**Background**

Press shops trim short runs of formed steel panels by hand or in dies that take months to make. A young company wants its first laser cells working in such shops. It needs a gantry-mounted 3D laser cutting arm: a six-axis arm under a fixed portal, with a fibre laser head, a loading floor, a panel support and a control console.

**Goals**

- Cut and pierce crowned panels of 1.5 mm steel, 940 x 680 mm, radius 1,100 mm, square to the surface.
- Bring the nozzle to any point within 1.3 m of the arm's vertical axis, 1 m above the floor.
- Carry 14 kg on a tool flange to ISO 9409-1-50-4-M6.
- Turn the vertical and shoulder axes at 200 degrees a second.
- Return to a taught point within 0.1 mm.
- Follow panels that lie up to 10 mm high or low, without new teaching.
- Let a head that strikes a panel go back to work in the same shift.
- Let an operator clear spatter from the beam path without realigning the beam.

**Constraints**

- 30 cells a year.
- Hall clearance is 3.6 m. The portal's feet leave 3.5 m between them. No lift exceeds 2.5 t. Hall floors aren't flat.
- The loading floor carries 300 kg: two people, the support and a panel.
- Supply: 400 V, three phases, 32 A; oxygen at up to 10 bar.
- The air holds metal dust and oil mist; the arm meets IP54.
- The beam is of class 4. Any stop button ends beam and gas at once, and nothing starts while the user's enclosure is open.
- If the controls fail at full speed, the arm must still be stopped clear of the portal.
- The maker is a welding and machining shop. It can't make dies or moulds for this volume, and portal-length work doesn't fit its paint booth.

**Design reasoning**

**A portal that a hall can lift**

1. **Load cases.** At full stretch, 14 kg at the flange hangs 825 + 925 + 110 = 1,860 mm from the shoulder axis: 255 N m. With the links' own mass I estimate 1,150 N m, to be confirmed by weighing. Stretched, the arm has about 180 kg m² about its vertical axis; at 3.49 rad/s that is 1,100 J to stop.

2. **Three lifts.** A portal welded in one piece would weigh about 4.8 t, against a limit of 2.5 t. I split it into two columns and a beam. The beam holds 234 litres of steel, so 1.84 t. Ten M20 bolts and two dowels join each end.

3. **A ladder beam.** Two box girders, 140 mm wide, share one top plate and are tied by eight rungs. A single wide box would resist twist better, but would shut in the arm's cable and the first motor. At 300 mm deep, the beam sags 0.14 mm under a 3 kN arm (FL³/48EI, 4.9 m span, I = 2.5 x 10⁸ mm⁴).

4. **Grouted feet.** Screws level each 25 mm foot plate. Grout then carries the column's walls directly, which four corner screws can't do without bending the plate.

**Reach, with the cables inside**

5. **Link lengths.** The shoulder axis is 2,330 mm up. With the nozzle at 1 m, the wrist centre lies 1,197 mm lower, so it reaches √(1,750² − 1,197²) + 150 = 1,427 mm out, and the nozzle 227 mm more. In the 40 degree gap behind axis 1, the arm reaches back over itself to 1,354 mm.

6. **Hollow drives for axes 1 to 3.** Leads hung outside would catch on panels, so they run through the joints. A motor in line with its reducer would block that way. A spur pair puts it 88 mm aside on axes 1 and 2, and 75 mm on axis 3.
   - Axes 1 and 2: 36.75 x 70/18 = 143:1. The 5,000 rpm motor gives 210 degrees a second, and 9.5 x 143 x 0.85 = 1,150 N m.
   - Axis 3: 122:1 gives about 500 N m, of which the reducer is rated for 490, against an estimated 370.

7. **A spring for the shoulder.** The motor alone would have no margin at full stretch. A spring in the upper arm adds 190 N m with the arm level (2.77 kN on a 69.6 mm lever), which makes 1,340.

8. **Cast links.** Aluminium A356 walls are mostly 11 to 14 mm thick, and 6.5 mm in the forearm. Steel plate of the upper arm's mass would be about 4.5 mm thick, with bosses welded on and distortion to machine away. Sand casting needs only patterns and cores.

9. **Forearm roll.** A frameless motor round a hollow shaft drives an 80:1 strain wave reducer. It gives 100 N m; 14 kg at 227 mm needs 31.

10. **Wrist motors behind the wrist.** A 120 mm motor can't lie in a 44 mm cheek. Both motors lie across the forearm, and belts drive axes 5 and 6. Strain wave reducers come last in each train, so play before them shrinks: the mitre pair's 0.08 mm is 0.02 mm at the nozzle. Axis 5 has 45 N m for about 33.

11. **Stops that fold.** One degree past each end of axes 1 and 2, a wear-steel dog crushes a steel tube, 18 mm across. At 63 kN over 18 mm it takes 1,130 J. That is only 3% over the 1,100 J, and a motor that still drives would use it up. The force is an estimate until a tube has been crushed. Stronger tubes must take at least 1,210 + 2,500 x 18/135 = 1,540 J: the arm at the 210 degrees a second that a runaway motor reaches (1,100 x (210/200)²), with axis 2 driven at its peak of 2,500 N m and the stop on a 135 mm radius; blocks and castings have to be worked out again for them.

**A nozzle 1 mm off an uncertain panel**

12. **A separate height slide.** Following the panel with the whole arm would move all its inertia. A 30 mm ball-screw slide moves only the head, led by a capacitive gap sensor.

13. **A head that comes off.** A magnetic coupling lets go at 30 N m and trips the stop circuit. Two wire lanyards catch the head.

14. **Optics apart from the window.** The protective window sits in its own drawer under the lenses. Pulling it leaves the focus lens and its centring screws alone.

15. **The fibre stays outside.** Its 40 mm conduit can't pass the joints' bores, which are 22 to 34 mm wide. Two spring balancers carry it, and a stay on the head clamps it, so the last bend of 150 mm never moves.

**Stopping light before motion**

16. **Two-stage stop.** The safety relay opens the laser's interlock and shuts the gas valve at once. Drive power and brakes follow 0.6 s later, so that the arm can slow on its path. The enclosure's door switches plug into the same two channels.

17. **The console.** The 500 W water-cooled source stands lowest, on a drained floor. The oxygen valve sits outside on the back, so a leak there can't fill the cabinet. The arm's 16 A and 10 A a phase for the rest make 26 A.

18. **A levelled loading floor.** Six legs on screws carry a 6 mm deck. With 300 kg in the middle of one 80 mm cross rail, stress is 2.0 kN m / 27.8 cm³ = 72 MPa. One person at the deck's seam causes about 110 MPa (1 kN in the middle of a 535 mm span, on a strip 200 mm wide).

19. **A support that stays put.** Before its coupling lets go, a head that strikes pushes sideways with up to 260 N (30 N m on 117 mm, with the height slide right up), which would shift a loose support. So each leg has a foot that an M8 screw holds to the deck.

**Making 30 a year**

- Portal, deck and support: S235 plate and tube, cut by laser or flame or sawn, then welded. The beam is too long for the booth and is painted by roller on the floor; spray could ignite there.
- Arm seat: milled after welding, which would otherwise distort it.
- Console: DC01 sheet, laser-cut and folded.
- Links: sand-cast with 3 to 7 mm of stock on machined faces, and drafted.
- Curved lids: PA12, sintered from powder, so no mould. Gaskets: foam, laser-cut.
- Spur gears: 16MnCr5, hobbed and case-hardened.
- Wrist and head: mostly milled or turned aluminium; the shafts are 42CrMo4.
- Bought: reducers, motors, bearings, slide, optics, source, chiller and controls.

**Assembly and service**

1. Level the columns and nip up their anchors against tipping, bolt on the beam and grout the feet. Once the grout has set, ease the levelling screws and the nuts under the plates, then tighten the anchors from above.
2. Build the arm from base to forearm, feeding the leads through each joint.
3. Build the wrist and tension its belts on the bench; fix it with four M8 bolts.
4. Bolt the arm under the beam, then hang the conduit.
5. Place floor, console and pedestal, and screw the panel support to the deck; wire the cell and prove the stops.

Motor 1 comes out upward through the beam. The wrist comes off whole, with spare lead coiled in the forearm.

**Check against the brief**

The model that follows still lacks the stronger stops, the safety monitor, the second oxygen valve and clamps for the panel, and they hold up its release.

- Cutting and piercing 1.5 mm steel square to the crown: to be tested.
- Reach 1.3 m: met by the arm itself, 1,354 mm at the worst bearing. Whether the conduit has slack enough all the way round is to be tested.
- Tool flange: met, four M6 on a 50 mm circle round a 31.5 mm pilot. Payload 14 kg: met on the estimated masses. The brakes' holding torque is to be confirmed; axis 3 needs about 3 N m at its motor.
- 200 degrees a second: met on speed, 210 at the motor's 5,000 rpm. Lifting the fully stretched arm that fast takes (1,150 − 190) x 3.49 / 0.85 = 3.9 kW from a 3 kW motor, so it can only be brief and is to be tested. Before that, the motor's curve must show 7.9 N m at 4,760 rpm; if it doesn't, axis 2 needs a larger motor.
- Repeat within 0.1 mm: to be tested. Axis 1's spur play alone is 0.06 mm at full reach, before reducer play and beam twist. These have to be added up before release; if they pass 0.1 mm, axis 1 must come to its taught points from one side only.
- Panels 10 mm high or low: met for the nozzle's gap, 15 mm each way. At the panel's edges, where the head leans 18 degrees, the cut then shifts by 10 x sin 18° = 3 mm. That stays open: the buyer has to say whether it is allowed, and if not, the controller must shift the path by the height it measures.
- Return to work after a knock: to be tested.
- Spatter cleared without realigning: met; the lenses stay put.
- Height 3.6 m: met, 3.23 m. Between the feet: met, 3.94 m. Lifts: met, 1.84 t at most.
- Uneven floors: met for portal and loading floor, by levelling screws and grout. The console has none, and comes with steel shims to pack it, which the model leaves out.
- Loading floor 300 kg: met on strength, about 110 MPa at most where S235 yields at 235. It flexes about 5 mm and is a 205 mm step up.
- Supply: met, 26 A. Oxygen at 10 bar: seals to be tested.
- IP54: to be tested.
- Stop buttons and enclosure: met in the circuit for beam and doors, to be proved on each cell. Missed for gas: what is left in the hose still blows out for a second or two. A second oxygen valve, on the head, must shut with the first; it adds mass to the slide, and shuts in oxygen that must be let off before anyone undoes the hose.
- Stopping without controls: missed. Axis 3 has only monitored limits and its brake. Stretched level along the beam, the head's body reaches 2,010 + 145 = 2,155 mm and can strike a column, whose face is at 2,135. With the arm along the beam, the upper arm meets the girders near 124 degrees, before the shoulder's stop at 138.5. A safety monitor with its own sensors on axes 1 to 3 must cut the drives and drop the brakes early enough, without the 0.6 s delay; the stopping distance has to be tested, and may cost speed near the portal.

The panel also lies loose on its support, so a knock shifts the work. It must be clamped there; how the clamps grip the crown and keep out of the nozzle's way has to be worked out.

design.py (build123d, millimetres) builds the pieces and their assembly, and ends with product, the parts list, where each made piece names the folder of its shop programs. Its other words: bodies: what moves as one, the first standing still; joins: how the copies of a body hold; joints: a tree, each at 0 in the pose drawn; stops: copies that meet at the end of a range; loops: pins that close a linkage; couples: gears, screws, belts and cables; springs: their two ends; cables: drawn only; order: each copy with the way it comes from, and how far; show: about six seconds of the product at work; stands: false if it is held, hung or bolted down; mounted: what a wall, door or bench holds; yearly: how many are made in a year; spec: the ratings, loads, sizes and flows of such a product; drives: what moves each axis; tools: tool points with their payload; tolerances: datums, sizes and fits that matter, by piece. Part 1 of 8:

FILE: design.py
"""Gantry-hung six-axis arm that cuts pressed steel panels with a fibre laser."""

import functools
import math
from bisect import bisect
from itertools import accumulate
from typing import NamedTuple

from build123d import *


# ---------------------------------------------------------------- threads and hole patterns

PITCH = {3: 0.5, 4: 0.7, 5: 0.8, 6: 1, 8: 1.25, 10: 1.5, 12: 1.75, 16: 2, 20: 2.5, 24: 3}
CLEARANCE = {3: 3.4, 4: 4.5, 5: 5.5, 6: 6.6, 8: 9, 10: 11, 12: 13.5, 16: 17.5, 20: 22}
CAP_HEAD = {3: (5.5, 2.5), 4: (7, 3), 5: (8.5, 4), 6: (10, 5), 8: (13, 6), 10: (16, 8), 16: (24, 14)}  # diameter, key
BUTTON_HEAD = {4: (7.6, 2.2, 2.5), 5: (9.5, 2.75, 3), 6: (10.5, 3.3, 4)}  # diameter, height, key
NUT = {4: (7, 3.2), 5: (8, 4.7), 6: (10, 5.2), 12: (18, 10.8), 16: (24, 14.8), 20: (30, 18), 24: (36, 21.5)}  # flats, height
LOCK_NUT, GLAND_NUT = 7, 5  # heights
WAYS = {"+X": (1, 0, 0), "-X": (-1, 0, 0), "+Y": (0, 1, 0), "-Y": (0, -1, 0), "+Z": (0, 0, 1), "-Z": (0, 0, -1)}
PLAY = 0.05  # between the fixed and the moving part of a bought unit
SNUG = 0.01  # a bearing's pressed ring is this tight: k5 on a shaft, M7 in a housing


class Holes(NamedTuple):
    """Like holes in one face. The points are the two coordinates that lie in that face."""

    face: str
    level: float
    points: list
    d: float
    depth: float
    kind: str = "drilled"  # drilled, reamed or tapped
    through: bool = True
    seat: tuple = (0, 0)  # counterbore: diameter, depth
    fine: float = 0  # the pitch, where it isn't the coarse one

    def pitch(self):
        return (self.fine or PITCH[self.d]) if self.kind == "tapped" else 0

    def mouths(self):
        at = "XYZ".index(self.face[1])
        return [Vector(*point[:at], self.level, *point[at:]) for point in self.points]

    def places(self):
        """Where a screw's head bears, with z out of the hole."""
        out = Vector(WAYS[self.face])
        return [Location(Plane(mouth - out * self.seat[1], z_dir=out)) for mouth in self.mouths()]

    def threads(self):
        out = Vector(WAYS[self.face])
        return [{"male": False, "d": self.d, "pitch": self.pitch(), "from": list(mouth), "to": list(mouth - out * self.depth)} for mouth in self.mouths()]


class LeadIn(NamedTuple):
    """The chamfer at the mouth of a bore, or at the end of a spigot."""

    face: str
    level: float
    d: float
    size: float = 0.5
    at: tuple = (0, 0)
    spigot: bool = False


def clear(face, level, points, screw, depth, seat=(0, 0)):
    return Holes(face, level, points, CLEARANCE[screw], depth, seat=seat)


def tapped(face, level, points, screw, depth, through=False, fine=0):
    return Holes(face, level, points, screw, depth, "tapped", through, fine=fine)


def reamed(face, level, points, d, depth, through=False):
    return Holes(face, level, points, d, depth, "reamed", through)


def polar(radius, angles, centre=(0, 0)):
    return [(centre[0] + radius * math.cos(math.radians(a)), centre[1] + radius * math.sin(math.radians(a))) for a in angles]


def circle_of(radius, count, centre=(0, 0)):
    """A bolt circle that straddles both centre lines."""
    return polar(radius, [(k + 0.5) * 360 / count for k in range(count)], centre)


def corners(x, y, centre=(0, 0)):
    return [(centre[0] + i * x, centre[1] + j * y) for i, j in ((1, 1), (-1, 1), (-1, -1), (1, -1))]


def grown(circles, by):
    return [(x, y, r + by) for x, y, r in circles]


def journal(bearing):
    return (bearing[0] + SNUG) / 2


def housing_bore(bearing):
    return bearing[1] - SNUG


def relief(d, pitch, start, end, _):
    """The groove that lets a male thread be screwed up to its shoulder, as in DIN 76: diameter, shoulder, other side."""
    way = math.copysign(1, start - end)
    shoulder = end - 2 * pitch * way
    return d - 1.5 * pitch, shoulder, shoulder + way * math.ceil(2.5 * pitch)


def tube_section(d, bore, z0, z1, edge=0):
    return [(bore / 2, z0, edge * bool(bore)), (d / 2, z0, edge), (d / 2, z1, edge), (bore / 2, z1, edge * bool(bore))]


# ---------------------------------------------------------------- axes

SHOULDER_DROP, SHOULDER_OUT = 550, 150
UPPER_ARM, FOREARM, FLANGE_OUT = 825, 925, 110
# These are the arm's own ranges. Inside them, the controller keeps arm and head clear of the beam, the work and each other.
RANGES = {1: (-160, 160), 2: (-137.5, 137.5), 3: (-150, 150), 4: (-270, 270), 5: (-105, 120), 6: (-270, 270)}
POSE = {1: -52, 2: 75, 3: -86, 4: -18, 5: 100, 6: -3}  # from the arm hanging straight down
SLIDE_STROKE = 15  # each way

# ---------------------------------------------------------------- portal

PORTAL_HALF = 3340
COLUMN_IN, COLUMN_OUT, COLUMN_HALF = 2135, 2765, 360
COLUMN_MID = (COLUMN_IN + COLUMN_OUT) / 2
WAIST, WING_TOP, WING_HALF = 1660, 1590, 845
PLATE, THICK_PLATE = 10, 25
EDGE_BREAK = 0.25  # on cut edges that a hand can meet, where the piece is too large to tumble
FOOT_LIFT, FOOT_SIZE = 30, (900, 2040)
FOOT_TOP = FOOT_LIFT + THICK_PLATE
GROUT_BED = (680, 1740)  # carries the column's walls, and stands back from the foot plate's edges, pads and anchors
BEAM_TOP, BEAM_BOTTOM = 3220, 2920
COLUMN_TOP = BEAM_BOTTOM - 2 * THICK_PLATE
SLOPE_INSET = 135  # the slope plate lies this far inside the flaring edges
DIAPHRAGM_LEVELS = (580, 1120, WAIST - PLATE)
LIFT_HOLE, FACE_LIFT_HOLE, WING_LIFT_HOLE = 50, (3030, 2355), (735, 325)
CABLE_HOLE, COLUMN_OUTLET = 80, 330
HAND_HOLE, HAND_HOLE_LEVELS, COVER_RIM, COVER_SHEET = (220, 280), (330, 850, 1400, 1900), 25, 3  # in the right column's back and over it, for drawing the cables in
COVER_POINTS = corners((HAND_HOLE[0] + COVER_RIM) / 2, HAND_HOLE[1] / 2 - 20)
COLUMN_BACK_TAPS = tapped("+Z", PLATE, [(COLUMN_MID + x, level + y) for level in HAND_HOLE_LEVELS for x, y in COVER_POINTS], 6, PLATE, True)
TOP_PLATE_TAPS = tapped("+Z", PLATE, [(COLUMN_MID + x, y) for x, y in COVER_POINTS], 6, PLATE, True)
JOINT_SIZE, JOINT_MID = (1360, 870), 2690
JOINT_BOLTS = clear("+Z", THICK_PLATE, [(x, y) for x in range(-600, 601, 300) for y in (-400, 400)], 20, THICK_PLATE)
JOINT_DOWELS = reamed("+Z", THICK_PLATE, [(-450, -400), (-450, 400)], 16, THICK_PLATE, True)
FOOT_SCREWS = tapped("+Z", THICK_PLATE, corners(400, 965), 24, THICK_PLATE, True)
FOOT_ANCHORS = corners(200, 940)  # for M20 chemical anchors
FOOT_PAD, PLATFORM_PAD = (160, 24, 24, 6), (70, 12, 16, 4)  # diameter, height, screw, depth of its seat
GIRDER_WIDTH, WEB, TOP_OVERHANG = 140, 8, 25
WEB_HEIGHT = BEAM_TOP - BEAM_BOTTOM - 2 * PLATE
LADDER_GAP = 2 * (COLUMN_HALF - GIRDER_WIDTH)
RUNG_TUBE = (120, 120, 6)
RUNG_PLACES = [side * x for x in (225, 880, 1420, 1960) for side in (-1, 1)]
RIB_HEIGHT = BEAM_TOP - PLATE - BEAM_BOTTOM - RUNG_TUBE[1]
ARM_PLATE, ARM_PLATE_THICK, ARM_PLATE_OUTLET = 800, 45, 330
ARM_SEAT, ARM_SEAT_DEPTH = 360, 5  # milled after welding, and left bare
MOUNT = BEAM_BOTTOM - ARM_PLATE_THICK + ARM_SEAT_DEPTH
BASE_BOLT_POINTS = corners(140, 140)
ARM_PLATE_TAPS = tapped("-Z", ARM_SEAT_DEPTH, BASE_BOLT_POINTS, 16, ARM_PLATE_THICK - ARM_SEAT_DEPTH, True)
ARM_PLATE_DOWELS = reamed("-Z", ARM_SEAT_DEPTH, [(-100, -145), (-100, 145)], 12, 18)
ARM_PLATE_CLAMPS = clear("+Z", ARM_PLATE_THICK, corners(ARM_PLATE / 2 - 20, ARM_PLATE / 2 - 20), 8, ARM_PLATE_THICK)  # they hold it while the seat is milled
MOTOR_WAY, MOTOR_WAY_AT, MOTOR_WAY_RIM, ROOF_WAY = (116, 150), (-88, 0), 17, (240, 280)  # the motor of axis 1 is changed from above, through the beam
MOTOR_LID_POINTS = [(x, y) for x, _ in corners((MOTOR_WAY[0] + MOTOR_WAY_RIM) / 2, 0, MOTOR_WAY_AT)[:2] for y in (-66, 0, 66)]
MOTOR_LID_TAPS = tapped("+Z", ARM_PLATE_THICK, MOTOR_LID_POINTS, 5, 10)
SIGN, SIGN_LEVEL = (550, 130, 2), 1760
GAP_BOX, GAP_BOX_LEVEL = (215, 195, 45), 1495  # the height controller
GAP_BOX_SCREWS = corners(92, 82)
COLUMN_FRONT_TAPS = tapped("+Z", PLATE, [(COLUMN_MID + x, GAP_BOX_LEVEL + y) for x, y in GAP_BOX_SCREWS], 5, PLATE, True)
CONDUIT, HEAD_LEAD = 40, 8
EYE_TUBE, EYE_LENGTH, LINER_FLANGE = (80, 80, 4), 30, 3
EYE_Y, EYE_LEVELS = 270, (1350, 700)

# ---------------------------------------------------------------- platform and work stand

PLATFORM_HALF, PLATFORM_DEPTH, PLATFORM_Y, DECK_TOP, DECK = 1485, 2540, -105, 205, 6
SIDE_RAIL, CROSS_RAIL, LEG_TUBE = (140, 80, 4), (80, 80, 4), (140, 140, 5)
RAIL_LEVEL = DECK_TOP - DECK - SIDE_RAIL[1] / 2
RAIL_X = PLATFORM_HALF - SIDE_RAIL[0] / 2
CROSS_RAIL_PLACES = [k * (PLATFORM_DEPTH - CROSS_RAIL[0]) / 4 for k in range(-2, 3)]
LEG_PLACES = [k * (PLATFORM_DEPTH - LEG_TUBE[1]) / 2 for k in (-1, 0, 1)]
TAB, TAB_LIFT, TAB_SCREW = (245, 150, 16), 14, 135
TAB_TAP = tapped("+Z", TAB[2], [(TAB_SCREW, 0)], 16, TAB[2], True)
LEG_LENGTH = RAIL_LEVEL - SIDE_RAIL[1] / 2 - TAB_LIFT - TAB[2]
STAND_AT, STAND_SPAN, STAND_HEIGHT, STAND_RAIL_LEVEL = (-435, -630), (775, 505), 805, 620
STAND_TUBE, STAND_RAIL = (40, 40, 2), (30, 30, 2)
PANEL_LENGTH, PANEL_RADIUS, PANEL_ARC, PANEL_SHEET = 940, 1100, 36, 1.5
STAND_FOOT = (40, 40, 6)  # beside each leg, and screwed to the deck
STAND_FEET = corners((STAND_SPAN[0] - STAND_TUBE[0] - STAND_FOOT[0]) / 2, STAND_SPAN[1] / 2)
DECK_TAPS = tapped("+Z", DECK, corners(*STAND_FEET[0], (-STAND_AT[0] - PLATFORM_HALF / 2, PLATFORM_Y - STAND_AT[1])), 8, DECK, True)  # in both halves of the deck, which are alike
BLOCK, BLOCK_AT = (100, 50, 40), (-455, -110)

# ---------------------------------------------------------------- console and button pedestal


class Pan(NamedTuple):
    """Folded sheet, by its outer sizes; the inner radius of the bends is one thickness."""

    width: float
    height: float
    depth: float
    sheet: float
    sides: int = 4


CONSOLE_AT, CONSOLE_WIDTH, CONSOLE_TOP = (3333, -450), 590, 1860
CONSOLE_DEPTH, CONSOLE_FRONT = 530, 22
CONSOLE_MID = CONSOLE_FRONT + CONSOLE_DEPTH / 2
PLINTH, CONSOLE_PLATE = (40, 70, 3), 3
CONSOLE_FLOOR = PLINTH[1] + CONSOLE_PLATE
SIDE = Pan(CONSOLE_DEPTH, CONSOLE_TOP - CONSOLE_PLATE - CONSOLE_FLOOR, 20, 2, 2)
SIDE_MID = CONSOLE_FLOOR + SIDE.height / 2
LEAF_INSET = 2 * SIDE.sheet  # a leaf's edge meets the flat of the side's flange
DOOR, FLAP, FASCIA = (Pan(CONSOLE_WIDTH - 2 * LEAF_INSET, height, 16, 2) for height in (1032, 136, 606))
DOOR_LEVEL, FLAP_LEVEL, FASCIA_LEVEL = 592, 1180, 1555
HANDLE, HANDLE_X, LOCK_AT = (30, 130, 12), -264, (0, 15)
DOOR_CAM, FLAP_CAM = ((reach, CONSOLE_FRONT + SIDE.sheet) for reach in (20, 45))  # reach, depth: behind the side's flange, and behind a frame bar
FRAME_SEAL, SEAL_LAP = 9, 6  # foam on the sides' flanges and the frame bars, which the leaves' edges squeeze by a third all round: thickness, reach under a leaf
FRAME_BAR = (CONSOLE_WIDTH - 2 * SIDE.depth, 36, SIDE.sheet)
BAR_LEVELS = (CONSOLE_FLOOR + FRAME_BAR[1] / 2, CONSOLE_TOP - CONSOLE_PLATE - FRAME_BAR[1] / 2, *(FLAP_LEVEL + side * (FLAP.height / 2 + 2) for side in (-1, 1)))
HINGE, HINGE_LEVELS = (12, 30), (200, 1000, 1120, 1215, 1350, 1760)
BACK_LEVELS, BACK_SCREW_INSET = range(-840, 841, 420), 12
CLINCH_HOLE = 5.4  # for self-clinching nuts M4
SIDE_HOLES = {side: Holes("+X" if side > 0 else "-X", side * SIDE.width / 2, [(y, BACK_SCREW_INSET) for y in BACK_LEVELS], CLINCH_HOLE, SIDE.sheet) for side in (-1, 1)}
BACK_POINTS = [(side * (CONSOLE_WIDTH / 2 - BACK_SCREW_INSET), y) for side in (-1, 1) for y in BACK_LEVELS]
SCREEN, SCREEN_LEVEL, SCREEN_CUT, BEZEL = (467, 310), 1606, (450, 294), (496, 340, 5)
SCREEN_SCREWS = corners(240, 161)
PANEL_HOLE = 22.5  # for 22 mm buttons, IEC 60947-5-1
BUTTON_LEVEL, STOP_X = 1337, -218
BUTTON_X = [-155 + 54 * k for k in range(8)]
TOWER_AT, AERIAL_AT = (-203, -190), (247, -190)
COOLER, COOLER_LEVEL, COOLER_Y = (140, 320, 515), 448, -60
COOLER_SCREWS = corners(140, 235)
COOLER_DISPLAY, COOLER_DRAIN = (70, 90, 152), (22, -192)  # on its front side: height, width, level; diameter, level
# The water-cooled source stands on the floor, which drains, below all other live gear.
CONTROLLER, SOURCE, SHELF_LEVELS, UNIT_FOOT = (520, 445, 260), (440, 440, 132), (260, 1080), 8
SOURCE_LEVEL, CONTROLLER_LEVEL, DRAIN, DRAIN_AT = CONSOLE_FLOOR + UNIT_FOOT + SOURCE[2] / 2, 400, 8, (0, 205)
SHELF = (CONSOLE_WIDTH - 2 * SIDE.sheet, CONSOLE_DEPTH - 20)
UNIT_FEET = corners(200, 170)
UNIT_TAPS = tapped("-Z", 0, UNIT_FEET, 6, 14)
# The source is a 19 inch unit of 3 U (IEC 60297): its ears are screwed to two posts from the front, and it comes out through the door.
SOURCE_EARS, RACK_POST = (482, 3), (20, SHELF_LEVELS[0] - CONSOLE_FLOOR, 6)
SOURCE_HOLES = clear("-Y", -SOURCE[1] / 2, corners(232.5, 28.6, (0, UNIT_FOOT + SOURCE[2] / 2)), 6, SOURCE_EARS[1])
RACK_POST_TAPS = tapped("+Z", RACK_POST[2], [(0, level) for _, level in SOURCE_HOLES.points[1:3]], 6, RACK_POST[2], True)
SHELF_WAYS, GROMMET_HOLE = [(side * 268, 120) for side in (-1, 1)], 32
SMALL_GLAND, LARGE_GLAND, CONDUIT_GLAND = (16, 10, 20, 22), (32, 22, 36, 35), (50, CONDUIT, 62, 60)  # thread (pitch 1.5), cable, flats, height
INLETS = {  # in the back: x, level, gland
    "height controller": (-130, CONTROLLER_LEVEL, SMALL_GLAND), "slide": (-40, CONTROLLER_LEVEL, SMALL_GLAND), "pedestal": (120, CONTROLLER_LEVEL, SMALL_GLAND), "chiller": (100, 1400, SMALL_GLAND),
    "flow switches": (55, 1400, SMALL_GLAND),
    "arm": (-180, CONTROLLER_LEVEL, LARGE_GLAND), "mains": (190, 1400, LARGE_GLAND), "conduit": (-100, SOURCE_LEVEL, CONDUIT_GLAND),
}
WATER_INLET = (40, SOURCE_LEVEL)
DOOR_SOCKET_AT, DOOR_SOCKET_BACK = (-30, 1400), 14  # for the door switches of the user's enclosure
GAS_UNIT, GAS_UNIT_AT = (120, 160, 70), (-100, 1220)  # outside on the back, so that oxygen stays out of the cabinet
GAS_UNIT_TAPS = tapped("-Z", 0, corners(45, 65), 6, 14)
CHILLER, CHILLER_AT = (380, 650, 740), (3250, 1100)
SWITCH_AT, SWITCH_BODY, SWITCH_SCREWS = (170, 1400), (58, 70), corners(34, 34)  # the main switch, in the left side
DIN_RAIL = (440, 35, 7.5)  # top-hat rail, EN 60715
RAIL_UNITS = {"breakers": (-135, 108, 85, 75), "neutral": (-60, 36, 60, 50), "earth": (0, 72, 60, 50), "relay": (70, 45, 100, 115), "supply": (135, 62, 125, 115)}  # x, width, depth, height
EARTH_STUD, LUG = (12, 2, 16), (22, 3)  # flange: diameter, height; length. The ring lug's barrel: its end and its middle's height
PEDESTAL_AT, PEDESTAL_DISC, POST, POST_TOP, DESK_TILT = (2800, -1190), (290, 20), (101.6, 3.6), 792, 35
DESK, DESK_BRACKET = Pan(300, 140, 75, 2), Pan(296, 130, 40, 3, 2)
PEDESTAL_ANCHORS, PEDESTAL_ANCHOR_TOP = clear("+Z", PEDESTAL_DISC[1], polar(115, (30, 150, 270)), 12, PEDESTAL_DISC[1]), 37  # they hold it when the stop is struck
POST_OUTLET = tapped("+Y", POST[0] / 2, [(0, 55)], SMALL_GLAND[0], 5, True, fine=1.5)
DESK_STOP_X, DESK_BUTTON_X = -90, (-25, 35, 95)
DESK_SCREW_LEVEL = 55
DESK_HOLES = [clear(face, side * DESK.width / 2, [(y, DESK_SCREW_LEVEL) for y in (-30, 30)], 4, DESK.sheet) for face, side in (("+X", 1), ("-X", -1))]
BRACKET_HOLES = [Holes(face, side * DESK_BRACKET.width / 2, [(y, DESK.depth - DESK_SCREW_LEVEL) for y in (-30, 30)], CLINCH_HOLE, DESK_BRACKET.sheet) for face, side in (("+X", 1), ("-X", -1))]

# ---------------------------------------------------------------- motors and the drives of axes 1 to 3


class Servo(NamedTuple):
    """A bought servo. Its flange face is z = 0, its shaft points up, and stator, brake and resolver follow below."""

    frame: float
    pilot: float
    bolts: float  # half the side of the square of screws
    screw: int
    flange: float
    shaft: float
    reach: float
    stator: float
    brake: float
    resolver: float

    def length(self):
        return self.stator + self.brake + self.resolver

    def holes(self):
        return clear("-Z", -self.flange, corners(self.bolts, self.bolts), self.screw, self.flange)


MAIN_SERVO = Servo(100, 80, 41, 8, 12, 16, 44, 138, 41, 26)
ELBOW_SERVO = Servo(80, 70, 32, 5, 8, 14, 38, 122, 32, 22)
WRIST_SERVO = Servo(60, 50, 25, 4, 6, 11, 19, 72, 28, 20)
SLIDE_SERVO = Servo(40, 30, 16, 3, 5, 8, 20, 58, 28, 18)
PILOT_HEIGHT, PLUG_LENGTH, SMALL_PLUG = 3, 14, 14
WRIST_PLUG = (16, -48, -49)  # the mouth of a wrist servo's angled socket
SEAL_SEAT, THIN_SEAL_SEAT = 1.6, 1.2  # O-rings of 2 and 1.5 mm are squeezed by a fifth
SHAFT_KEY, KEYWAY_DEPTH = 5, {5: 2.3, 10: 2.5}  # DIN 6885


class Spur(NamedTuple):
    """A spur gear: its teeth run from z0 to z1, and its hub on to z_hub."""

    module: float
    teeth: int
    z0: float
    z1: float
    bore: float
    hub: float
    z_hub: float

    def tip(self):
        return self.module * (self.teeth / 2 + 1)

    def backlash(self):
        """Off each gear, so 0.04 modules in the mesh: 0.03 mrad at axes 1 to 3, or 0.06 mm at full reach."""
        return 0.02 * self.module

    def blank(self):
        return [(self.bore / 2, self.z_hub, 0.5), (self.hub / 2, self.z_hub, 0.3), (self.hub / 2, self.z0), (self.tip(), self.z0), (self.tip(), self.z1), (self.bore / 2, self.z1, 0.5)]


class Drive(NamedTuple):
    """A hollow cycloidal reducer with its spur stage. Its seat is z = 0, the output is above and the motor lies below, toward +x."""

    name: str
    ratio: float
    flange: float
    flange_height: float
    pilot: float
    back: float
    front: float
    carrier: float
    race: float  # outer diameter of the main bearings
    case_circle: tuple  # radius, count; M10
    output_circle: tuple  # radius, count, screw, level of its head
    rear_circle: tuple  # radius, screw
    height: float  # of the gear case
    bearing: tuple  # on the input sleeve: bore, outside, width
    wheel: Spur
    pinion: Spur
    set_screw: tuple
    tube: tuple  # outside, bore, flange, level of its far end
    tube_circle: tuple  # radius, count, screw
    tube_seal: tuple  # in the link that the carrier turns: outside, width
    servo: Servo

    def offset(self):
        return self.wheel.module * (self.wheel.teeth + self.pinion.teeth) / 2

    def floor(self):
        return -self.back - self.height

    def outline(self):
        """The gear case: a round body and the motor's square."""
        servo = self.servo
        return [(0, 0, self.pilot / 2 + 1.5), *((self.offset() + servo.bolts, side * servo.bolts, servo.frame / 2 - servo.bolts) for side in (-1, 1))]

    def case_holes(self):
        return clear("+Z", self.flange_height, circle_of(*self.case_circle), 10, self.flange_height)

    def output_holes(self):
        radius, count, screw, head = self.output_circle
        rear = 6 - self.back
        return clear("-Z", rear, circle_of(radius, count), screw, self.front - rear, (CAP_HEAD[screw][0] + 1.5, head - rear))

    def case_dowel(self):
        return reamed("-Z", 0, [(self.case_circle[0], 0)], LINK_DOWEL[0], LINK_DOWEL[1] / 2 + 1)

    def carrier_dowel(self):
        return reamed("+Z", self.front, [(self.output_circle[0], 0)], LINK_DOWEL[0], LINK_DOWEL[1] / 2 + 1)

    def rear_points(self):
        return polar(self.rear_circle[0], range(60, 301, 48))

    def rear_taps(self):
        return tapped("-Z", -self.back, self.rear_points(), self.rear_circle[1], 14)

    def gear_case_holes(self):
        return clear("-Z", self.floor(), self.rear_points(), self.rear_circle[1], self.height)

    def motor_taps(self):
        return tapped("-Z", self.floor(), corners(self.servo.bolts, self.servo.bolts, (self.offset(), 0)), self.servo.screw, self.servo.screw + 7)

    def tube_taps(self):
        return tapped("-Z", self.floor(), circle_of(*self.tube_circle[:2]), self.tube_circle[2], 9)

    def tube_holes(self):
        return clear("-Z", self.floor() - TUBE_FLANGE, circle_of(*self.tube_circle[:2]), self.tube_circle[2], TUBE_FLANGE)

    def dowel_seats(self):
        return reamed("-Z", self.floor(), polar(self.tube_circle[0], (90, 270)), 6, 9)

    def dowel_holes(self):
        return reamed("-Z", self.floor() - TUBE_FLANGE, self.dowel_seats().points, 6, TUBE_FLANGE, True)

    def plug_tap(self):
        """Grease goes in at one, while air leaves by the other."""
        return tapped("-Z", self.floor(), polar(50, (150, 210)), 8, self.wheel.z_hub - self.floor(), True)

    def tube_profile(self, nose=0):
        """A cone opens the seal's lip. What goes ahead of it, the nose, is thinner than the free lip."""
        outside, bore, flange, end = self.tube
        low, tip = self.floor() - TUBE_FLANGE, (outside - SEAL_CONE[0]) / 2
        cone = [(outside / 2 - 0.02, end - nose - SEAL_CONE[1]), (tip, end - nose)]
        return [(bore / 2, low, 1.5), (flange / 2, low, 0.5), (flange / 2, self.floor()), (outside / 2 - 0.02, self.floor()), *cone, *([(tip, end, 1)] if nose else []), (bore / 2, end, 1)]

    def gear_case_bores(self):
        """Diameter, x, and the two levels of: wheel chamber, bearing seat, relief under the inner ring, tube bore, pinion pocket, and motor pilot with its O-ring."""
        top, seat = PILOT_HEIGHT - self.back, self.wheel.z_hub
        return [
            (2 * self.wheel.tip() + 6, 0, seat, top),
            (housing_bore(self.bearing), 0, seat - self.bearing[2], seat),
            (self.bearing[1] - 6, 0, seat - self.bearing[2] - 1, seat),
            (self.tube[0], 0, self.floor(), seat),
            (2 * self.pinion.tip() + 5, self.offset(), self.floor(), -self.back - 4),
            (self.servo.pilot, self.offset(), self.floor(), self.floor() + PILOT_HEIGHT + SEAL_SEAT),
        ]

    def gear_case_lead_ins(self):
        """The spigot and the bearing seat, from above; the tube's bore and the motor's pilot, from below."""
        above = [LeadIn("+Z", PILOT_HEIGHT - self.back, self.race - 0.04, spigot=True), LeadIn("+Z", self.wheel.z_hub, housing_bore(self.bearing), 0.8)]
        return above, [LeadIn("-Z", self.floor(), self.tube[0], 0.8), LeadIn("-Z", self.floor(), self.servo.pilot, at=(self.offset(), 0))]

    def pinion_tap(self):
        return tapped("-X", -self.pinion.hub / 2, [(0, (self.pinion.z0 + self.pinion.z_hub) / 2)], self.set_screw[0], self.pinion.hub / 2, True)


TUBE_FLANGE, WHEEL_KEY, LINK_DOWEL = 6, 10, (8, 18)
# Where a pilot centres a reducer or a link, the dowel that clocks it is a diamond pin, free along the radius.
DIAMOND_PLAY, DIAMOND_TIGHT = 0.03, 0.02  # its head lies this far under the hole's size, and its pressed shank this far over
DIAMOND_LAND, DIAMOND_RIDGES = 0.25, 0.75  # a land's width and the width over the ridges, as shares of the diameter
SEAL_CONE = (3.5, 6)  # the lead-in for a shaft seal, as in DIN 3760: off the diameter, length
MAIN = Drive("Main", 36.75, 250, 22, 199, 30, 40, 150, 176, (116, 12), (58, 12, 10, -10), (93.5, 6), 50, (60, 78, 10),
             Spur(2, 70, -55, -37, 60, 69, -56), Spur(2, 18, -56, -36, 16, 30, -72), (5, 6), (48, 28, 72, 82), (30, 8, 5), (62, 8), MAIN_SERVO)
ELBOW = Drive("Elbow", 32.54, 222, 20, 182, 26, 36, 134, 158, (102, 8), (50, 12, 8, -8), (85, 5), 44, (50, 65, 7),
              Spur(1.5, 79, -47, -33, 50, 58, -48), Spur(1.5, 21, -48, -32, 14, 26, -62), (4, 6), (38, 30, 62, 62), (25, 4, 4), (55, 7), ELBOW_SERVO)
BASE_TUBE = (48, 34, 72, 68)  # on axis 1 the tube is plain, and wider inside for a fifth lead
CRANK_HEX, HEX_LENGTH, CRANK_THICK = 38, 17.5, 18
BASE_TUBE_PROFILE, MAIN_TUBE_PROFILE = MAIN._replace(tube=BASE_TUBE).tube_profile(), MAIN.tube_profile(HEX_LENGTH)
TUBE_END_TAPS = tapped("+Z", MAIN.tube[3], polar(17.5, range(0, 360, 60)), 4, 12)
MOTOR_CLIP = (10, 15, 12, 14, 4)  # holds the lead of axis 2 ahead of its plug: bore, outside, width, from its middle to its screw, screw
MOTOR_CLIP_TAP = tapped("-Z", MAIN.floor(), [(15, -60)], MOTOR_CLIP[4], 10)
JUNCTION, JUNCTION_AT, JUNCTION_PORTS = (32, 60, 20), (-58, -8), (8, 16)  # where the leads of axes 4 to 6 are unplugged in the elbow: size, x and z, half pitch and pitch of its sockets
JUNCTION_HOLES = clear("+Z", JUNCTION[2], [(0, -26), (0, 26)], 4, JUNCTION[2])
JUNCTION_TAPS = tapped("-Z", ELBOW.floor(), [(-JUNCTION_AT[1] - z, -JUNCTION_AT[0]) for _, z in JUNCTION_HOLES.points], 4, 12)
WELL = 290  # the recess that hides a main reducer
# One degree past each end of axes 1 and 2, a dog meets a steel tube that stands on a dowelled block. The tube folds up by 18 mm under 63 kN, which takes
# the 1,100 J of the stretched and loaded arm at full speed, and is then changed. Axis 3 has the controller's monitored limits and its brake.
# Dog and block are of wear steel, which yields at 1,200 MPa; their blades see 750. Their seats in the castings bear 115 MPa at most, and a screw pulls with 10 kN.
STOP_RADIUS, STOP_WIDTH, STOP_FOOT, STOP_LEAN, STOP_ARC = 135, 18, 17, 9.5, 38
BUFFER, BUFFER_SHIFT = (18, 13, 28), 0.5  # outside, bore, length; toward the block, which leaves the dog the thicker blade
STOP_HEIGHT, STOP_DOWEL, STOP_DOWEL_DEPTH = STOP_FOOT + BUFFER[0], (10, 35), 19
STOP_BLOCK_HOLES = clear("+Z", STOP_FOOT, polar(STOP_RADIUS, (-STOP_ARC, STOP_ARC), (-STOP_RADIUS, 0)), 8, STOP_FOOT, (14, 9))


class Stop(NamedTuple):
    """A curved block with a buffer on each side of its blade. The splay widens the blade by that angle each way."""

    splay: float
    dowels: tuple  # their angles
    dowel_top: float

    def dowel_holes(self):
        return reamed("+Z", self.dowel_top, polar(STOP_RADIUS, self.dowels, (-STOP_RADIUS, 0)), STOP_DOWEL[0], self.dowel_top, True)

    def buffer(self, side):
        """The foot of the buffer's middle."""
        return Pos(-STOP_RADIUS, 0, 0) * Rot(0, 0, side * (self.splay + STOP_LEAN)) * Pos(STOP_RADIUS, -side * BUFFER_SHIFT, STOP_FOOT)


BASE_STOP, SHOULDER_STOP = Stop(0, (-31, -24, 24, 31), STOP_FOOT), Stop(22.5, (-16, -6, 6, 16), STOP_HEIGHT)
STOP_BLADE = [(x, side * ((STOP_RADIUS + x) * math.tan(math.radians(STOP_LEAN)) - (BUFFER[2] / 2 - BUFFER_SHIFT) / math.cos(math.radians(STOP_LEAN)))) for x, side in corners(STOP_WIDTH / 2, 1)]  # square to the buffers
DOG_FOOT, DOG_HEIGHT, DOG_PLAN, DOG_CORNER = 14, 19, (40, 90), 8  # its foot is sunk in the link
DOG_PLAY = 0.1  # all round its foot
DOG_MIDDLE = ((STOP_WIDTH - DOG_PLAN[0]) / 2, 0)
DOG_SEAT = [(x, y, DOG_CORNER) for x, y in corners(DOG_PLAN[0] / 2 - DOG_CORNER, DOG_PLAN[1] / 2 - DOG_CORNER, DOG_MIDDLE)]
DOG_HOLES = clear("+Z", 0, corners(10, 35, DOG_MIDDLE), 8, DOG_FOOT, (14, 8.5))
NOTCH = (6, 3, 12)  # width, depth, run. At an axis's zero, a gauge fits the two notches on either side of its seam.


def stop_points(holes, angle, centre=(0, 0)):
    return [polar(STOP_RADIUS, (angle + math.degrees(math.asin(y / STOP_RADIUS)),), centre)[0] for _, y in holes.points]


def notch(radius, angle, centre=(0, 0)):
    return [(*polar(r, (angle,), centre)[0], NOTCH[0] / 2) for r in (radius, radius + NOTCH[2])]


def dowel_seat(face, level, point):
    return reamed(face, level, [point], LINK_DOWEL[0], LINK_DOWEL[1] / 2)


# ---------------------------------------------------------------- links

STOCK, DRAFT, SEAM = 3, 1.2, 2
BASE_FLANGE, BASE_CORNER, BASE_FLANGE_HEIGHT = 340, 35, 30
BASE_RADIUS, BASE_ROOM, BASE_HEIGHT = 162, 146, 348
MOTOR_CORNERS = grown(MAIN.outline()[1:], 4.5)  # the core leaves this room round the gear case and the motor
SEAT_WALL = 26
SEAT_1 = BASE_HEIGHT + SEAM + PILOT_HEIGHT - MAIN.front
PAD_FACE, PAD_HALF, PAD_LEVELS = -160, 68, (40, 283)
HATCH, HATCH_LEVEL, HATCH_RIM, HATCH_SHEET = (100, 196), 163, 17, 4
GASKET, GASKET_GAP = 3, 2  # soft closed-cell NBR sponge, which the lids squeeze by a third
BASE_FEET = clear("+Z", BASE_FLANGE_HEIGHT - 2, BASE_BOLT_POINTS, 16, BASE_FLANGE_HEIGHT - 2)
LAND, LAND_RADIUS = 125, 240  # the machined land under each foot bolt: diameter, place of its centre
BASE_SEAT_TAPS = tapped("+Z", SEAT_1, circle_of(*MAIN.case_circle), 10, SEAT_WALL, True)
BASE_STOP_TAPS = tapped("+Z", SEAT_1, stop_points(STOP_BLOCK_HOLES, 180), 8, 19)
BASE_STOP_DOWELS = reamed("+Z", SEAT_1, stop_points(BASE_STOP.dowel_holes(), 180), STOP_DOWEL[0], STOP_DOWEL_DEPTH)
BASE_SEAT_DOWEL = dowel_seat("+Z", SEAT_1, (MAIN.case_circle[0], 0))
BASE_LEAD_IN = LeadIn("+Z", SEAT_1, MAIN.pilot, 1)
BASE_FOOT_DOWELS = reamed("-Z", 0, [(-x, y) for x, y in ARM_PLATE_DOWELS.points], ARM_PLATE_DOWELS.d, 14)
RIM_NOTCH = notch(WELL / 2 + 7, 90)  # axis 1
HATCH_POINTS = [(side * (HATCH[0] + HATCH_RIM) / 2, z) for side in (-1, 1) for z in (-96, -32, 32, 96)]
BASE_HATCH_TAPS = tapped("-X", PAD_FACE, [(y, HATCH_LEVEL + z) for y, z in HATCH_POINTS], 5, 8)
BREATHER_LEVEL = 95
BASE_BREATHER_TAP = tapped("-Y", -BASE_RADIUS, [(0, BREATHER_LEVEL)], 20, 20, True, fine=1.5)
SOCKET, SOCKET_AT, SOCKET_SCREWS = (35, 112), (-27, -30), corners(16, 65)  # housing size 24 B, EN 175301-801
HATCH_SOCKET_TAPS = tapped("+Z", HATCH_SHEET, [(SOCKET_AT[0] + x, SOCKET_AT[1] + y) for x, y in SOCKET_SCREWS], 4, HATCH_SHEET, True)
SWITCH_POINTS = [(24, -45), (24, -5)]
HATCH_INLET_TAP = tapped("+Z", HATCH_SHEET, [(24, -78)], 12, HATCH_SHEET, True, fine=1)  # for a 24 V hand battery
BOARD, BOARD_AT, BOARD_STAND = (84, 56, 1.6), 67, 16
BOARD_POINTS = corners(37, 23)
BOARD_PLUGS = {"harness": (0, -20), "selector": (16, 20), "button": (-8, 20), "battery": (-22, 20)}
HATCH_STANDOFFS = Holes("+Z", HATCH_SHEET, [(x, BOARD_AT + y) for x, y in BOARD_POINTS], 4.2, HATCH_SHEET, "reamed")

ALONG_Z = Plane((0, 0, 0), x_dir=(0, 0, 1), z_dir=(0, 1, 0))  # rows: z, x from and to, y from and to, fullness, parting
OUTPUT_Y = 170  # the output faces of axes 2 and 3
SEAT_2, SEAT_3 = OUTPUT_Y - MAIN.front, OUTPUT_Y - ELBOW.front
AXIS_2 = (SHOULDER_OUT, SHOULDER_DROP)
SHOULDER_FOOT = BASE_HEIGHT + SEAM
SHOULDER_ROWS = [
    (343, -157, 157, -156, 156, 2, 0),
    (358, -160, 162, -156, 156, 2, 0),
    (398, -164, 222, -156, 156, 2.4, 0),
    (445, -152, 282, -155, 156, 3, 0),
    (500, -130, 311, -154, 154, 3.6, 0),
    (555, -98, 318, -153, 152, 3.9, 0),
    (615, -44, 305, -150, 148, 3.8, 0),
    (665, 22, 272, -142, 140, 3.4, 0),
    (716, 72, 228, -118, 120, 3, 0),
]
SHOULDER_END, SHOULDER_WALL, SHOULDER_FLOOR = (24, "dome"), 14, 28
SHOULDER_BOSS, SHOULDER_LID_Y = 158, -160
BOOM_LEVEL, BOOM_ENDS, BOOM_BAR, BOOM_SCREWS, BOOM_HOOK = 395, (-160, 700), 20, (-35, 35), 545
WINDOW_ROOM, LID_RIM, LID_HEIGHT, LID_SEAT = 3, 17, 14, 5
SHOULDER_FOOT_TAPS = tapped("-Z", SHOULDER_FOOT + PILOT_HEIGHT, circle_of(*MAIN.output_circle[:2]), 10, SHOULDER_FLOOR - PILOT_HEIGHT, True)
SHOULDER_FOOT_DOWEL = dowel_seat("-Z", SHOULDER_FOOT + PILOT_HEIGHT, (MAIN.output_circle[0], 0))
SHOULDER_DOG_TAPS = tapped("-Z", SHOULDER_FOOT + DOG_FOOT, [(STOP_RADIUS + x, y) for x, y in DOG_HOLES.points], 8, SHOULDER_FLOOR - DOG_FOOT, True)
SHOULDER_SEAT_TAPS = tapped("+Y", SEAT_2, circle_of(*MAIN.case_circle, AXIS_2), 10, SEAT_WALL, True)
SHOULDER_SEAT_DOWEL = dowel_seat("+Y", SEAT_2, (SHOULDER_OUT - MAIN.case_circle[0], SHOULDER_DROP))
SHOULDER_STOP_ANGLE = -90
SHOULDER_STOP_TAPS = BASE_STOP_TAPS._replace(face="+Y", level=SEAT_2, points=stop_points(STOP_BLOCK_HOLES, SHOULDER_STOP_ANGLE, AXIS_2))
SHOULDER_STOP_DOWELS = BASE_STOP_DOWELS._replace(face="+Y", level=SEAT_2, points=stop_points(SHOULDER_STOP.dowel_holes(), SHOULDER_STOP_ANGLE, AXIS_2))
SHOULDER_FACE, SHOULDER_NOTCH = OUTPUT_Y - PILOT_HEIGHT - SEAM, notch(WELL / 2 + 5, 0, AXIS_2)
SHOULDER_BOOM_TAPS = tapped("-Y", SHOULDER_LID_Y, [(x, BOOM_LEVEL) for x in BOOM_SCREWS], 6, 13)
SHOULDER_SEAT_LEAD_IN = LeadIn("+Y", SEAT_2, MAIN.pilot, 1, AXIS_2)
SHOULDER_FOOT_LEAD_INS = [LeadIn("-Z", SHOULDER_FOOT, MAIN.carrier), LeadIn("-Z", SHOULDER_FOOT + PILOT_HEIGHT, MAIN.tube_seal[0], 1)]
TUBE_WAY = 52

ARM_PARTING, ARM_WALL, ARM_LID_Y, LID_SHEET = 235, 13, 310, 4
ARM_ROWS = [
    (-168, -168, 168, 171, 304, 5, ARM_PARTING),
    (50, -168, 168, 171, 304, 5, ARM_PARTING),
    (220, -160, 160, 171, 304, 5, ARM_PARTING),
    (380, -148, 148, 170, 304, 5, ARM_PARTING),
    (540, -137, 137, 157, 304, 5, ARM_PARTING),
    (670, -132, 132, 144, 303, 5, ARM_PARTING),
    (957, -132, 132, 142, 296, 5, ARM_PARTING),
]
ARM_ENDS = dict(start=(168, "z"), end=(132, "z"))
ARM_BOSSES = [(0, 152, OUTPUT_Y - PILOT_HEIGHT), (UPPER_ARM, 125, SEAT_3 + 3)]  # place, radius, face
ARM_HUBS, HUB_TOP = [(0, 95), (UPPER_ARM, 126)], 192
ANCHOR, CRANK_RADIUS, BALANCER_Y = 680, 70, 262
ANCHOR_BOSS, ANCHOR_TOP = 56, 248
ARM_WINDOW = [(0, 0, 102), (0, ANCHOR, 62)]
FEED_RIBS, FEED_WIDTH, FEED_WALL = (0, ANCHOR / 2, ANCHOR), 40, 17  # bands of thicker wall inside, through which the risers feed the window's rim
ELBOW_WELL = ELBOW.flange + 4
ARM_ROOT_TAPS = tapped("-Y", OUTPUT_Y, circle_of(*MAIN.output_circle[:2]), 10, HUB_TOP - OUTPUT_Y, True)
ARM_END_TAPS = tapped("-Y", OUTPUT_Y, circle_of(*ELBOW.output_circle[:2], (0, UPPER_ARM)), 8, HUB_TOP - OUTPUT_Y, True)
ARM_DOWELS = [dowel_seat("-Y", OUTPUT_Y, (drive.output_circle[0], place)) for drive, place in ((MAIN, 0), (ELBOW, UPPER_ARM))]
ARM_SEAL_SEATS = [HUB_TOP - 2, OUTPUT_Y + ELBOW.tube_seal[1]]  # their floors
ARM_NOTCHES = [notch(WELL / 2 + 3, 0), notch(ELBOW_WELL / 2 + 6, 0, (0, UPPER_ARM))]
DOG_PAD_TOP = 196
ARM_DOG_TAPS = tapped("-Y", ARM_BOSSES[0][2] + DOG_FOOT, [(y, STOP_RADIUS + x) for x, y in DOG_HOLES.points], 8, DOG_PAD_TOP - ARM_BOSSES[0][2] - DOG_FOOT, True)
ARM_ANCHOR_HOLE = Holes("+Y", ANCHOR_TOP, [(0, ANCHOR)], 25, 42, through=False)  # H7
ARM_LEAD_INS = [edge for drive, place in ((MAIN, 0), (ELBOW, UPPER_ARM))
                for edge in (LeadIn("-Y", OUTPUT_Y - PILOT_HEIGHT, drive.carrier, at=(0, place)), LeadIn("-Y", OUTPUT_Y, drive.tube_seal[0], 1, (0, place)))]
# Beyond this clip 0.6 m of harness lie free, to twist with axis 3 by 250 degrees a metre; the leads are torsion cable for 360.
CLIP, CLIP_AT, CLIP_PAD_TOP = (21, 30, 15, 22, 5), 400, 188  # bore, outside, width, from its middle to its screw, screw
ARM_CLIP_TAP = tapped("+Y", CLIP_PAD_TOP, [(-CLIP[3], CLIP_AT)], CLIP[4], 10)
ARM_LID_POINTS = [
    *polar(ARM_WINDOW[0][2] + LID_RIM / 2, (-45, -135)),
    *polar(ARM_WINDOW[1][2] + LID_RIM / 2, (90,), (0, ANCHOR)),
    *((side * (ARM_WINDOW[0][2] + (ARM_WINDOW[1][2] - ARM_WINDOW[0][2]) * k / 5 + LID_RIM / 2), ANCHOR * k / 5) for k in range(6) for side in (-1, 1)),
]
ARM_LID_TAPS = tapped("+Y", ARM_LID_Y, ARM_LID_POINTS, 5, 12)

NECK, ELBOW_WALL, ELBOW_BOSS, ELBOW_LID_Y = 135, 12, 118, -112
ELBOW_ROWS = [
    (-140, -120, 120, -108, 126, 4, 0),
    (-20, -121, 121, -108, 127, 4, 0),
    (40, -120, 120, -108, 126, 3.8, 0),
    (95, -111, 111, -107, 114, 2.8, 0),
    (128, -106, 106, -106, 106, 2, 0),
    (142, -106, 106, -106, 106, 2, 0),
]
ELBOW_START, NECK_WALL = (95, "z"), 23
ROLL_BARREL, ROLL_FLANGE, ROLL_FLANGE_TOP = 108, 180, NECK + 14
ROLL_CIRCLE = circle_of(82, 8)
ELBOW_SEAT_TAPS = tapped("+Y", SEAT_3, circle_of(*ELBOW.case_circle), 10, SEAT_WALL + 1)
ELBOW_NECK_TAPS = tapped("+Z", NECK, ROLL_CIRCLE, 6, 14)
ELBOW_SEAT_DOWEL = dowel_seat("+Y", SEAT_3, (0, -ELBOW.case_circle[0]))
ROLL_DOWEL = (6, 14)
ELBOW_NECK_DOWEL = reamed("+Z", NECK, [(82, 0)], ROLL_DOWEL[0], ROLL_DOWEL[1] / 2)
ELBOW_NOTCH, NECK_NOTCH = notch(ELBOW.flange / 2 - 2, 0), notch(102, 90)
ELBOW_SEAT_LEAD_IN, NECK_LEAD_IN = LeadIn("+Y", SEAT_3, ELBOW.pilot, 1), LeadIn("+Z", NECK, ROLL_BARREL, 1)

CUP_TOP, CUP_FLOOR, CUP_RADIUS, FOREARM_PILOT = 209, 197, 106, 156
WRIST_RADIUS, FORK_BACK, MOTOR_PLATE = 91, -120, 32
FOREARM_END = FOREARM + FORK_BACK - MOTOR_PLATE
FOREARM_ROWS = [
    (CUP_TOP - 6, -106, 106, -106, 106, 2, 0),
    (225, -106, 106, -106, 106, 2, 0),
    (310, -102, 102, -102, 102, 2.5, 0),
    (480, -97, 97, -97, 97, 2.7, 0),
    (660, -92, 92, -92, 92, 2.3, 0),
    (750, -91, 91, -91, 91, 2, 0),
    (FOREARM_END + 6, -91, 91, -91, 91, 2, 0),
]
FOREARM_WALL, FOREARM_FLANGE = 6.5, 22
FOREARM_MOUTH, MOTOR_SLOT = 120, [(*point, 13) for point in corners(33, 61) + corners(11, 70)]
CUP_CIRCLE = circle_of(88, 8)
FOREARM_ROOT_TAPS = tapped("-Z", CUP_TOP, CUP_CIRCLE, 6, 15)
FOREARM_ROOT_DOWEL = reamed("-Z", CUP_TOP, [(88, 0)], ROLL_DOWEL[0], ROLL_DOWEL[1] / 2 + 1)
FOREARM_LEAD_IN = LeadIn("-Z", CUP_TOP, FOREARM_PILOT)


def window(drive):
    """The opening that a drive goes in by."""
    return grown(drive.outline(), WINDOW_ROOM)


def lid_points(drive):
    (_, _, radius), *lobes = grown(window(drive), LID_RIM / 2)
    return polar(radius, range(70, 291, 55)) + [polar(r, (math.copysign(45, y),), (x, y))[0] for x, y, r in lobes]


SHOULDER_WINDOW = [(SHOULDER_OUT - x, SHOULDER_DROP - y, r) for x, y, r in window(MAIN)]
ELBOW_WINDOW = [(y, -x, r) for x, y, r in window(ELBOW)]
SHOULDER_LID_TAPS = tapped("-Y", SHOULDER_LID_Y, [(SHOULDER_OUT - x, SHOULDER_DROP + y) for x, y in lid_points(MAIN)], 5, 11)
ELBOW_LID_TAPS = tapped("-Y", ELBOW_LID_Y, [(y, -x) for x, y in lid_points(ELBOW)], 5, 11)

# ---------------------------------------------------------------- spring balancer in the upper arm

ROD_END = (16, 21, 42, 64)  # ISO 12240-4: bore, width, head, centre to the end of its shank
ROD_END_BALL, PIN_WASHER = 28.6, 4
CAN, CAN_BORE, CAN_START, CAN_END, CAN_THREAD = 80, 72, 76, 552, 74
CAP_END, CAN_FLOOR, PISTON = 96, 22, 22
ROD, ROD_LENGTH = 20, 522  # from the crank pin's centre to the rod's far end; with a buffer of axis 2 folded, piston and rod end still have 5 mm
SPRING_WIRE, SPRING_OUTER, SPRING_COILS, SPRING_FREE = 11, 70, 20, 425
CRANK_Y = SEAT_2 + MAIN.tube[3] - HEX_LENGTH
CRANK_OUTLINE, CRANK_BOSS, CRANK_EYE = [(0, 0, 36), (CRANK_RADIUS, 0, 24)], 46, ANCHOR_TOP - CRANK_Y

CRANK_PIN_HOLE = reamed("+Z", CRANK_EYE, [(CRANK_RADIUS, 0)], 25, CRANK_EYE, True)
# Six screws draw the crank onto the tube's shoulder with 33 kN, which keeps it from rocking up to 345 N m; the spring tilts it with 310.
CRANK_RING = tube_section(60, MAIN.tube[1], 0, 5, 0.3)
CRANK_RING_HOLES = clear("+Z", 5, TUBE_END_TAPS.points, 4, 5)
TUBE_BUSH = tube_section(MAIN.tube_seal[0] - 0.04, MAIN.tube[0] + 0.04, 0, ARM_SEAL_SEATS[0] - MAIN.tube_seal[1] - OUTPUT_Y, 0.5)  # in the grease; carries the spring's pull on the tube of axis 2
PIN_SHANK = 25.05  # ground, and 0.05 tight
PIN_TAP = tapped("+Z", ROD_END[1] / 2 - 0.3, [(0, 0)], 8, 17)  # the pin ends inside the ball, so that its washer clamps the ball to the collar


def pin_profile(collar, shank):
    """A balancer pin; z = 0 is the middle of the rod end."""
    half = ROD_END[1] / 2
    return [(0, -half - collar - shank), (PIN_SHANK / 2, -half - collar - shank, 1), (PIN_SHANK / 2, -half - collar), (16, -half - collar), (16, -half, 1), (7.98, -half), (7.98, PIN_TAP.level, 0.5), (0, PIN_TAP.level)]


CRANK_PIN = ANCHOR_PIN = pin_profile(BALANCER_Y - ROD_END[1] / 2 - ANCHOR_TOP, 40)
# Along the balancer, z runs from the anchor toward the crank.
CAN_PROFILE = [(CAN_THREAD / 2, CAN_START + 4, 0.5), (CAN / 2, CAN_START + 4, 0.3), (CAN / 2, CAN_END - 4, 0.3), (CAN_THREAD / 2, CAN_END - 4, 0.5),
               (CAN_THREAD / 2, CAN_END - 28), (CAN_BORE / 2, CAN_END - 29), (CAN_BORE / 2, CAN_START + 29), (CAN_THREAD / 2, CAN_START + 28)]
CAN_THREADS = [(CAN_THREAD, 1.5, CAN_START + 4, CAN_START + 24, False), (CAN_THREAD, 1.5, CAN_END - 4, CAN_END - 24, False)]
CAP_PROFILE = [(0, ROD_END[3] - 24), (8, ROD_END[3] - 24, 1.3), (8, ROD_END[3]), (15, ROD_END[3]), (15, CAN_START - 4), (CAN / 2, CAN_START - 4, 1), (CAN / 2, CAN_START + 4),
               (CAN_THREAD / 2, CAN_START + 4), (CAN_THREAD / 2, CAP_END, 1), (0, CAP_END)]
CAP_THREADS = [(16, 2, ROD_END[3] - 24, ROD_END[3] - 4, True), (CAN_THREAD, 1.5, CAP_END, CAN_START + 7, True)]
GLAND_PROFILE = [(ROD / 2, CAN_END - CAN_FLOOR, 0.5), (CAN_THREAD / 2, CAN_END - CAN_FLOOR, 1), (CAN_THREAD / 2, CAN_END - 4), (CAN / 2, CAN_END - 4), (CAN / 2, CAN_END + 2, 1), (ROD / 2, CAN_END + 2, 0.5)]
GLAND_THREADS = [(CAN_THREAD, 1.5, CAN_END - CAN_FLOOR, CAN_END - 7, True)]
# Along the rod, z runs from the crank pin toward the anchor.
ROD_PROFILE = [(0, ROD_END[3] - 24), (8, ROD_END[3] - 24, 1.3), (8, ROD_END[3]), (ROD / 2 - 0.03, ROD_END[3]), (ROD / 2 - 0.03, ROD_LENGTH - PISTON), (8, ROD_LENGTH - PISTON), (8, ROD_LENGTH, 1.3), (0, ROD_LENGTH)]
ROD_THREADS = [(16, 2, ROD_END[3] - 24, ROD_END[3] - 4, True), (16, 2, ROD_LENGTH, ROD_LENGTH - PISTON + 4, True)]
PISTON_PROFILE = tube_section(CAN_BORE - 0.6, 0, ROD_LENGTH - PISTON, ROD_LENGTH, 1)
PISTON_TAP = tapped("+Z", ROD_LENGTH, [(0, 0)], 16, PISTON, True)

# ---------------------------------------------------------------- axis 4: frameless motor and strain-wave reducer

ROLL_RATIO, ROLL_REDUCER, ROLL_OUTPUT, ROLL_PILOT = 80, 142, 118, 100
ROLL_CASE_TOP = ROLL_FLANGE_TOP + 24
ROLL_BACK, ROLL_WALL_TOP, ROLL_STATOR = 86, 98, (85, 52, 104, 144)  # stator: outside, bore, from, to
ROLL_BEARING = (35, 47, 7)
ROLL_SEAL, ROLL_OUTPUT_SEAL = (45, 55, 5), (104, 120, 4)  # the reducer's own: at both ends of its hub, and round its output
ROLL_SEAL_LEVELS = (ROLL_FLANGE_TOP + 8 - ROLL_SEAL[2], 172)
ROLL_BRAKE, ROLL_RESOLVER = (76, 60, 50), (60, 44, 46)  # diameter, lower face, spigot
SPIGOT, ROLL_SEAT, ROLL_HUB = 2, ROLL_WALL_TOP - ROLL_BEARING[2], 140.5
ROLL_HOUSING_PROFILE = [  # the bearing stands 0.2 proud, so that its retainer clamps it
    (20, ROLL_BACK + SPIGOT), (ROLL_BRAKE[2] / 2, ROLL_BACK + SPIGOT), (ROLL_BRAKE[2] / 2, ROLL_BACK, 0.3), (ROLL_BARREL / 2 - 0.06, ROLL_BACK, 1), (ROLL_BARREL / 2 - 0.06, NECK),
    (ROLL_FLANGE / 2, NECK, 0.5), (ROLL_FLANGE / 2, ROLL_FLANGE_TOP, 0.5),
    (ROLL_PILOT / 2, ROLL_FLANGE_TOP, 0.5), (ROLL_PILOT / 2, ROLL_FLANGE_TOP - 3.5), (ROLL_STATOR[0] / 2, ROLL_FLANGE_TOP - 3.5, 0.5), (ROLL_STATOR[0] / 2, ROLL_STATOR[2]),
    (40, ROLL_STATOR[2]), (40, ROLL_WALL_TOP - 0.2), (housing_bore(ROLL_BEARING) / 2, ROLL_WALL_TOP - 0.2, 0.5), (housing_bore(ROLL_BEARING) / 2, ROLL_SEAT), (20, ROLL_SEAT),
]
ROLL_RETAINER = (68, 43.5, 2)  # outside, bore, thickness
ROLL_RETAINER_HOLES = clear("+Z", ROLL_RETAINER[2], polar(29, (60, 180, 300)), 3, ROLL_RETAINER[2])
ROLL_RETAINER_TAPS = tapped("-Z", ROLL_BACK, ROLL_RETAINER_HOLES.points, 3, ROLL_WALL_TOP - ROLL_BACK, True)
ROLL_COLLAR = tube_section(38.5, 32, ROLL_SEAT - 8, ROLL_SEAT, 0.3)  # behind the inner ring
ROLL_CASE_DOWEL = reamed("-Z", ROLL_FLANGE_TOP, [(66, 0)], ROLL_DOWEL[0], ROLL_DOWEL[1] / 2 + 1)
# The holes that a pin is pressed into are blind, so that it can't drift out.
ROLL_HOUSING_DOWELS = [reamed("+Z", ROLL_FLANGE_TOP, ELBOW_NECK_DOWEL.points, ROLL_DOWEL[0], ROLL_FLANGE_TOP - NECK, True), reamed("+Z", ROLL_FLANGE_TOP, ROLL_CASE_DOWEL.points, ROLL_DOWEL[0], ROLL_DOWEL[1] / 2)]
ROLL_HUB_TAPS = [tapped(face, level, [(0, ROLL_HUB + 2.8)], 4, 6, True) for face, level in (("-X", -22.5), ("+Y", 22.5))]  # they hold the wave generator against its thrust
ROLL_HOUSING_HOLES = clear("+Z", ROLL_FLANGE_TOP, ROLL_CIRCLE, 6, ROLL_FLANGE_TOP - NECK)
ROLL_CASE_HOLES = clear("+Z", ROLL_CASE_TOP, circle_of(66, 8), 5, ROLL_CASE_TOP - ROLL_FLANGE_TOP)
ROLL_CASE_TAPS = tapped("+Z", ROLL_FLANGE_TOP, ROLL_CASE_HOLES.points, 5, ROLL_FLANGE_TOP - NECK, True)
ROLL_BRAKE_HOLES = clear("-Z", ROLL_BRAKE[1], polar(34, (0, 120, 240)), 4, ROLL_BACK - ROLL_BRAKE[1])
ROLL_BRAKE_TAPS = tapped("-Z", ROLL_BACK, ROLL_BRAKE_HOLES.points, 4, ROLL_WALL_TOP - ROLL_BACK, True)
ROLL_LEAD_HOLE = Holes("-Z", ROLL_BACK, polar(43, (180,)), 9, ROLL_STATOR[2] - ROLL_BACK, through=False)
ROLL_RESOLVER_HOLES = clear("-Z", ROLL_RESOLVER[1], polar(26, (60, 180, 300)), 3, ROLL_BRAKE[1] - ROLL_RESOLVER[1])
ROLL_RESOLVER_TAPS = tapped("-Z", ROLL_BRAKE[1], ROLL_RESOLVER_HOLES.points, 3, 6)
ROLL_SHAFT_PROFILE = [
    (13, ROLL_RESOLVER[1], 0.5), (15.98, ROLL_RESOLVER[1], 0.5), (15.98, ROLL_SEAT + 0.3), (journal(ROLL_BEARING), ROLL_SEAT + 0.3, 0.5),
    (journal(ROLL_BEARING), ROLL_WALL_TOP), (21, ROLL_WALL_TOP, 2), (21, 108), (19.98, 108), (19.98, ROLL_HUB, 0.5), (16.98, ROLL_HUB), (16.98, 175, 0.5), (13, 175, 0.5),
]
ROLL_FLATS = [(15, ROLL_RESOLVER[1], 80), (15.5, 155, 175)]  # height, from, to: for the brake's hub and the wave generator
ROLL_OUTPUT_HOLES = clear("+Z", CUP_TOP + 4, circle_of(50, 8), 6, CUP_TOP + 4 - CUP_FLOOR)
ROLL_OUTPUT_TAPS = tapped("+Z", CUP_FLOOR, ROLL_OUTPUT_HOLES.points, 6, 12)
ROLL_OUTPUT_DOWEL = reamed("+Z", CUP_FLOOR, [(50, 0)], ROLL_DOWEL[0], ROLL_DOWEL[1] / 2)
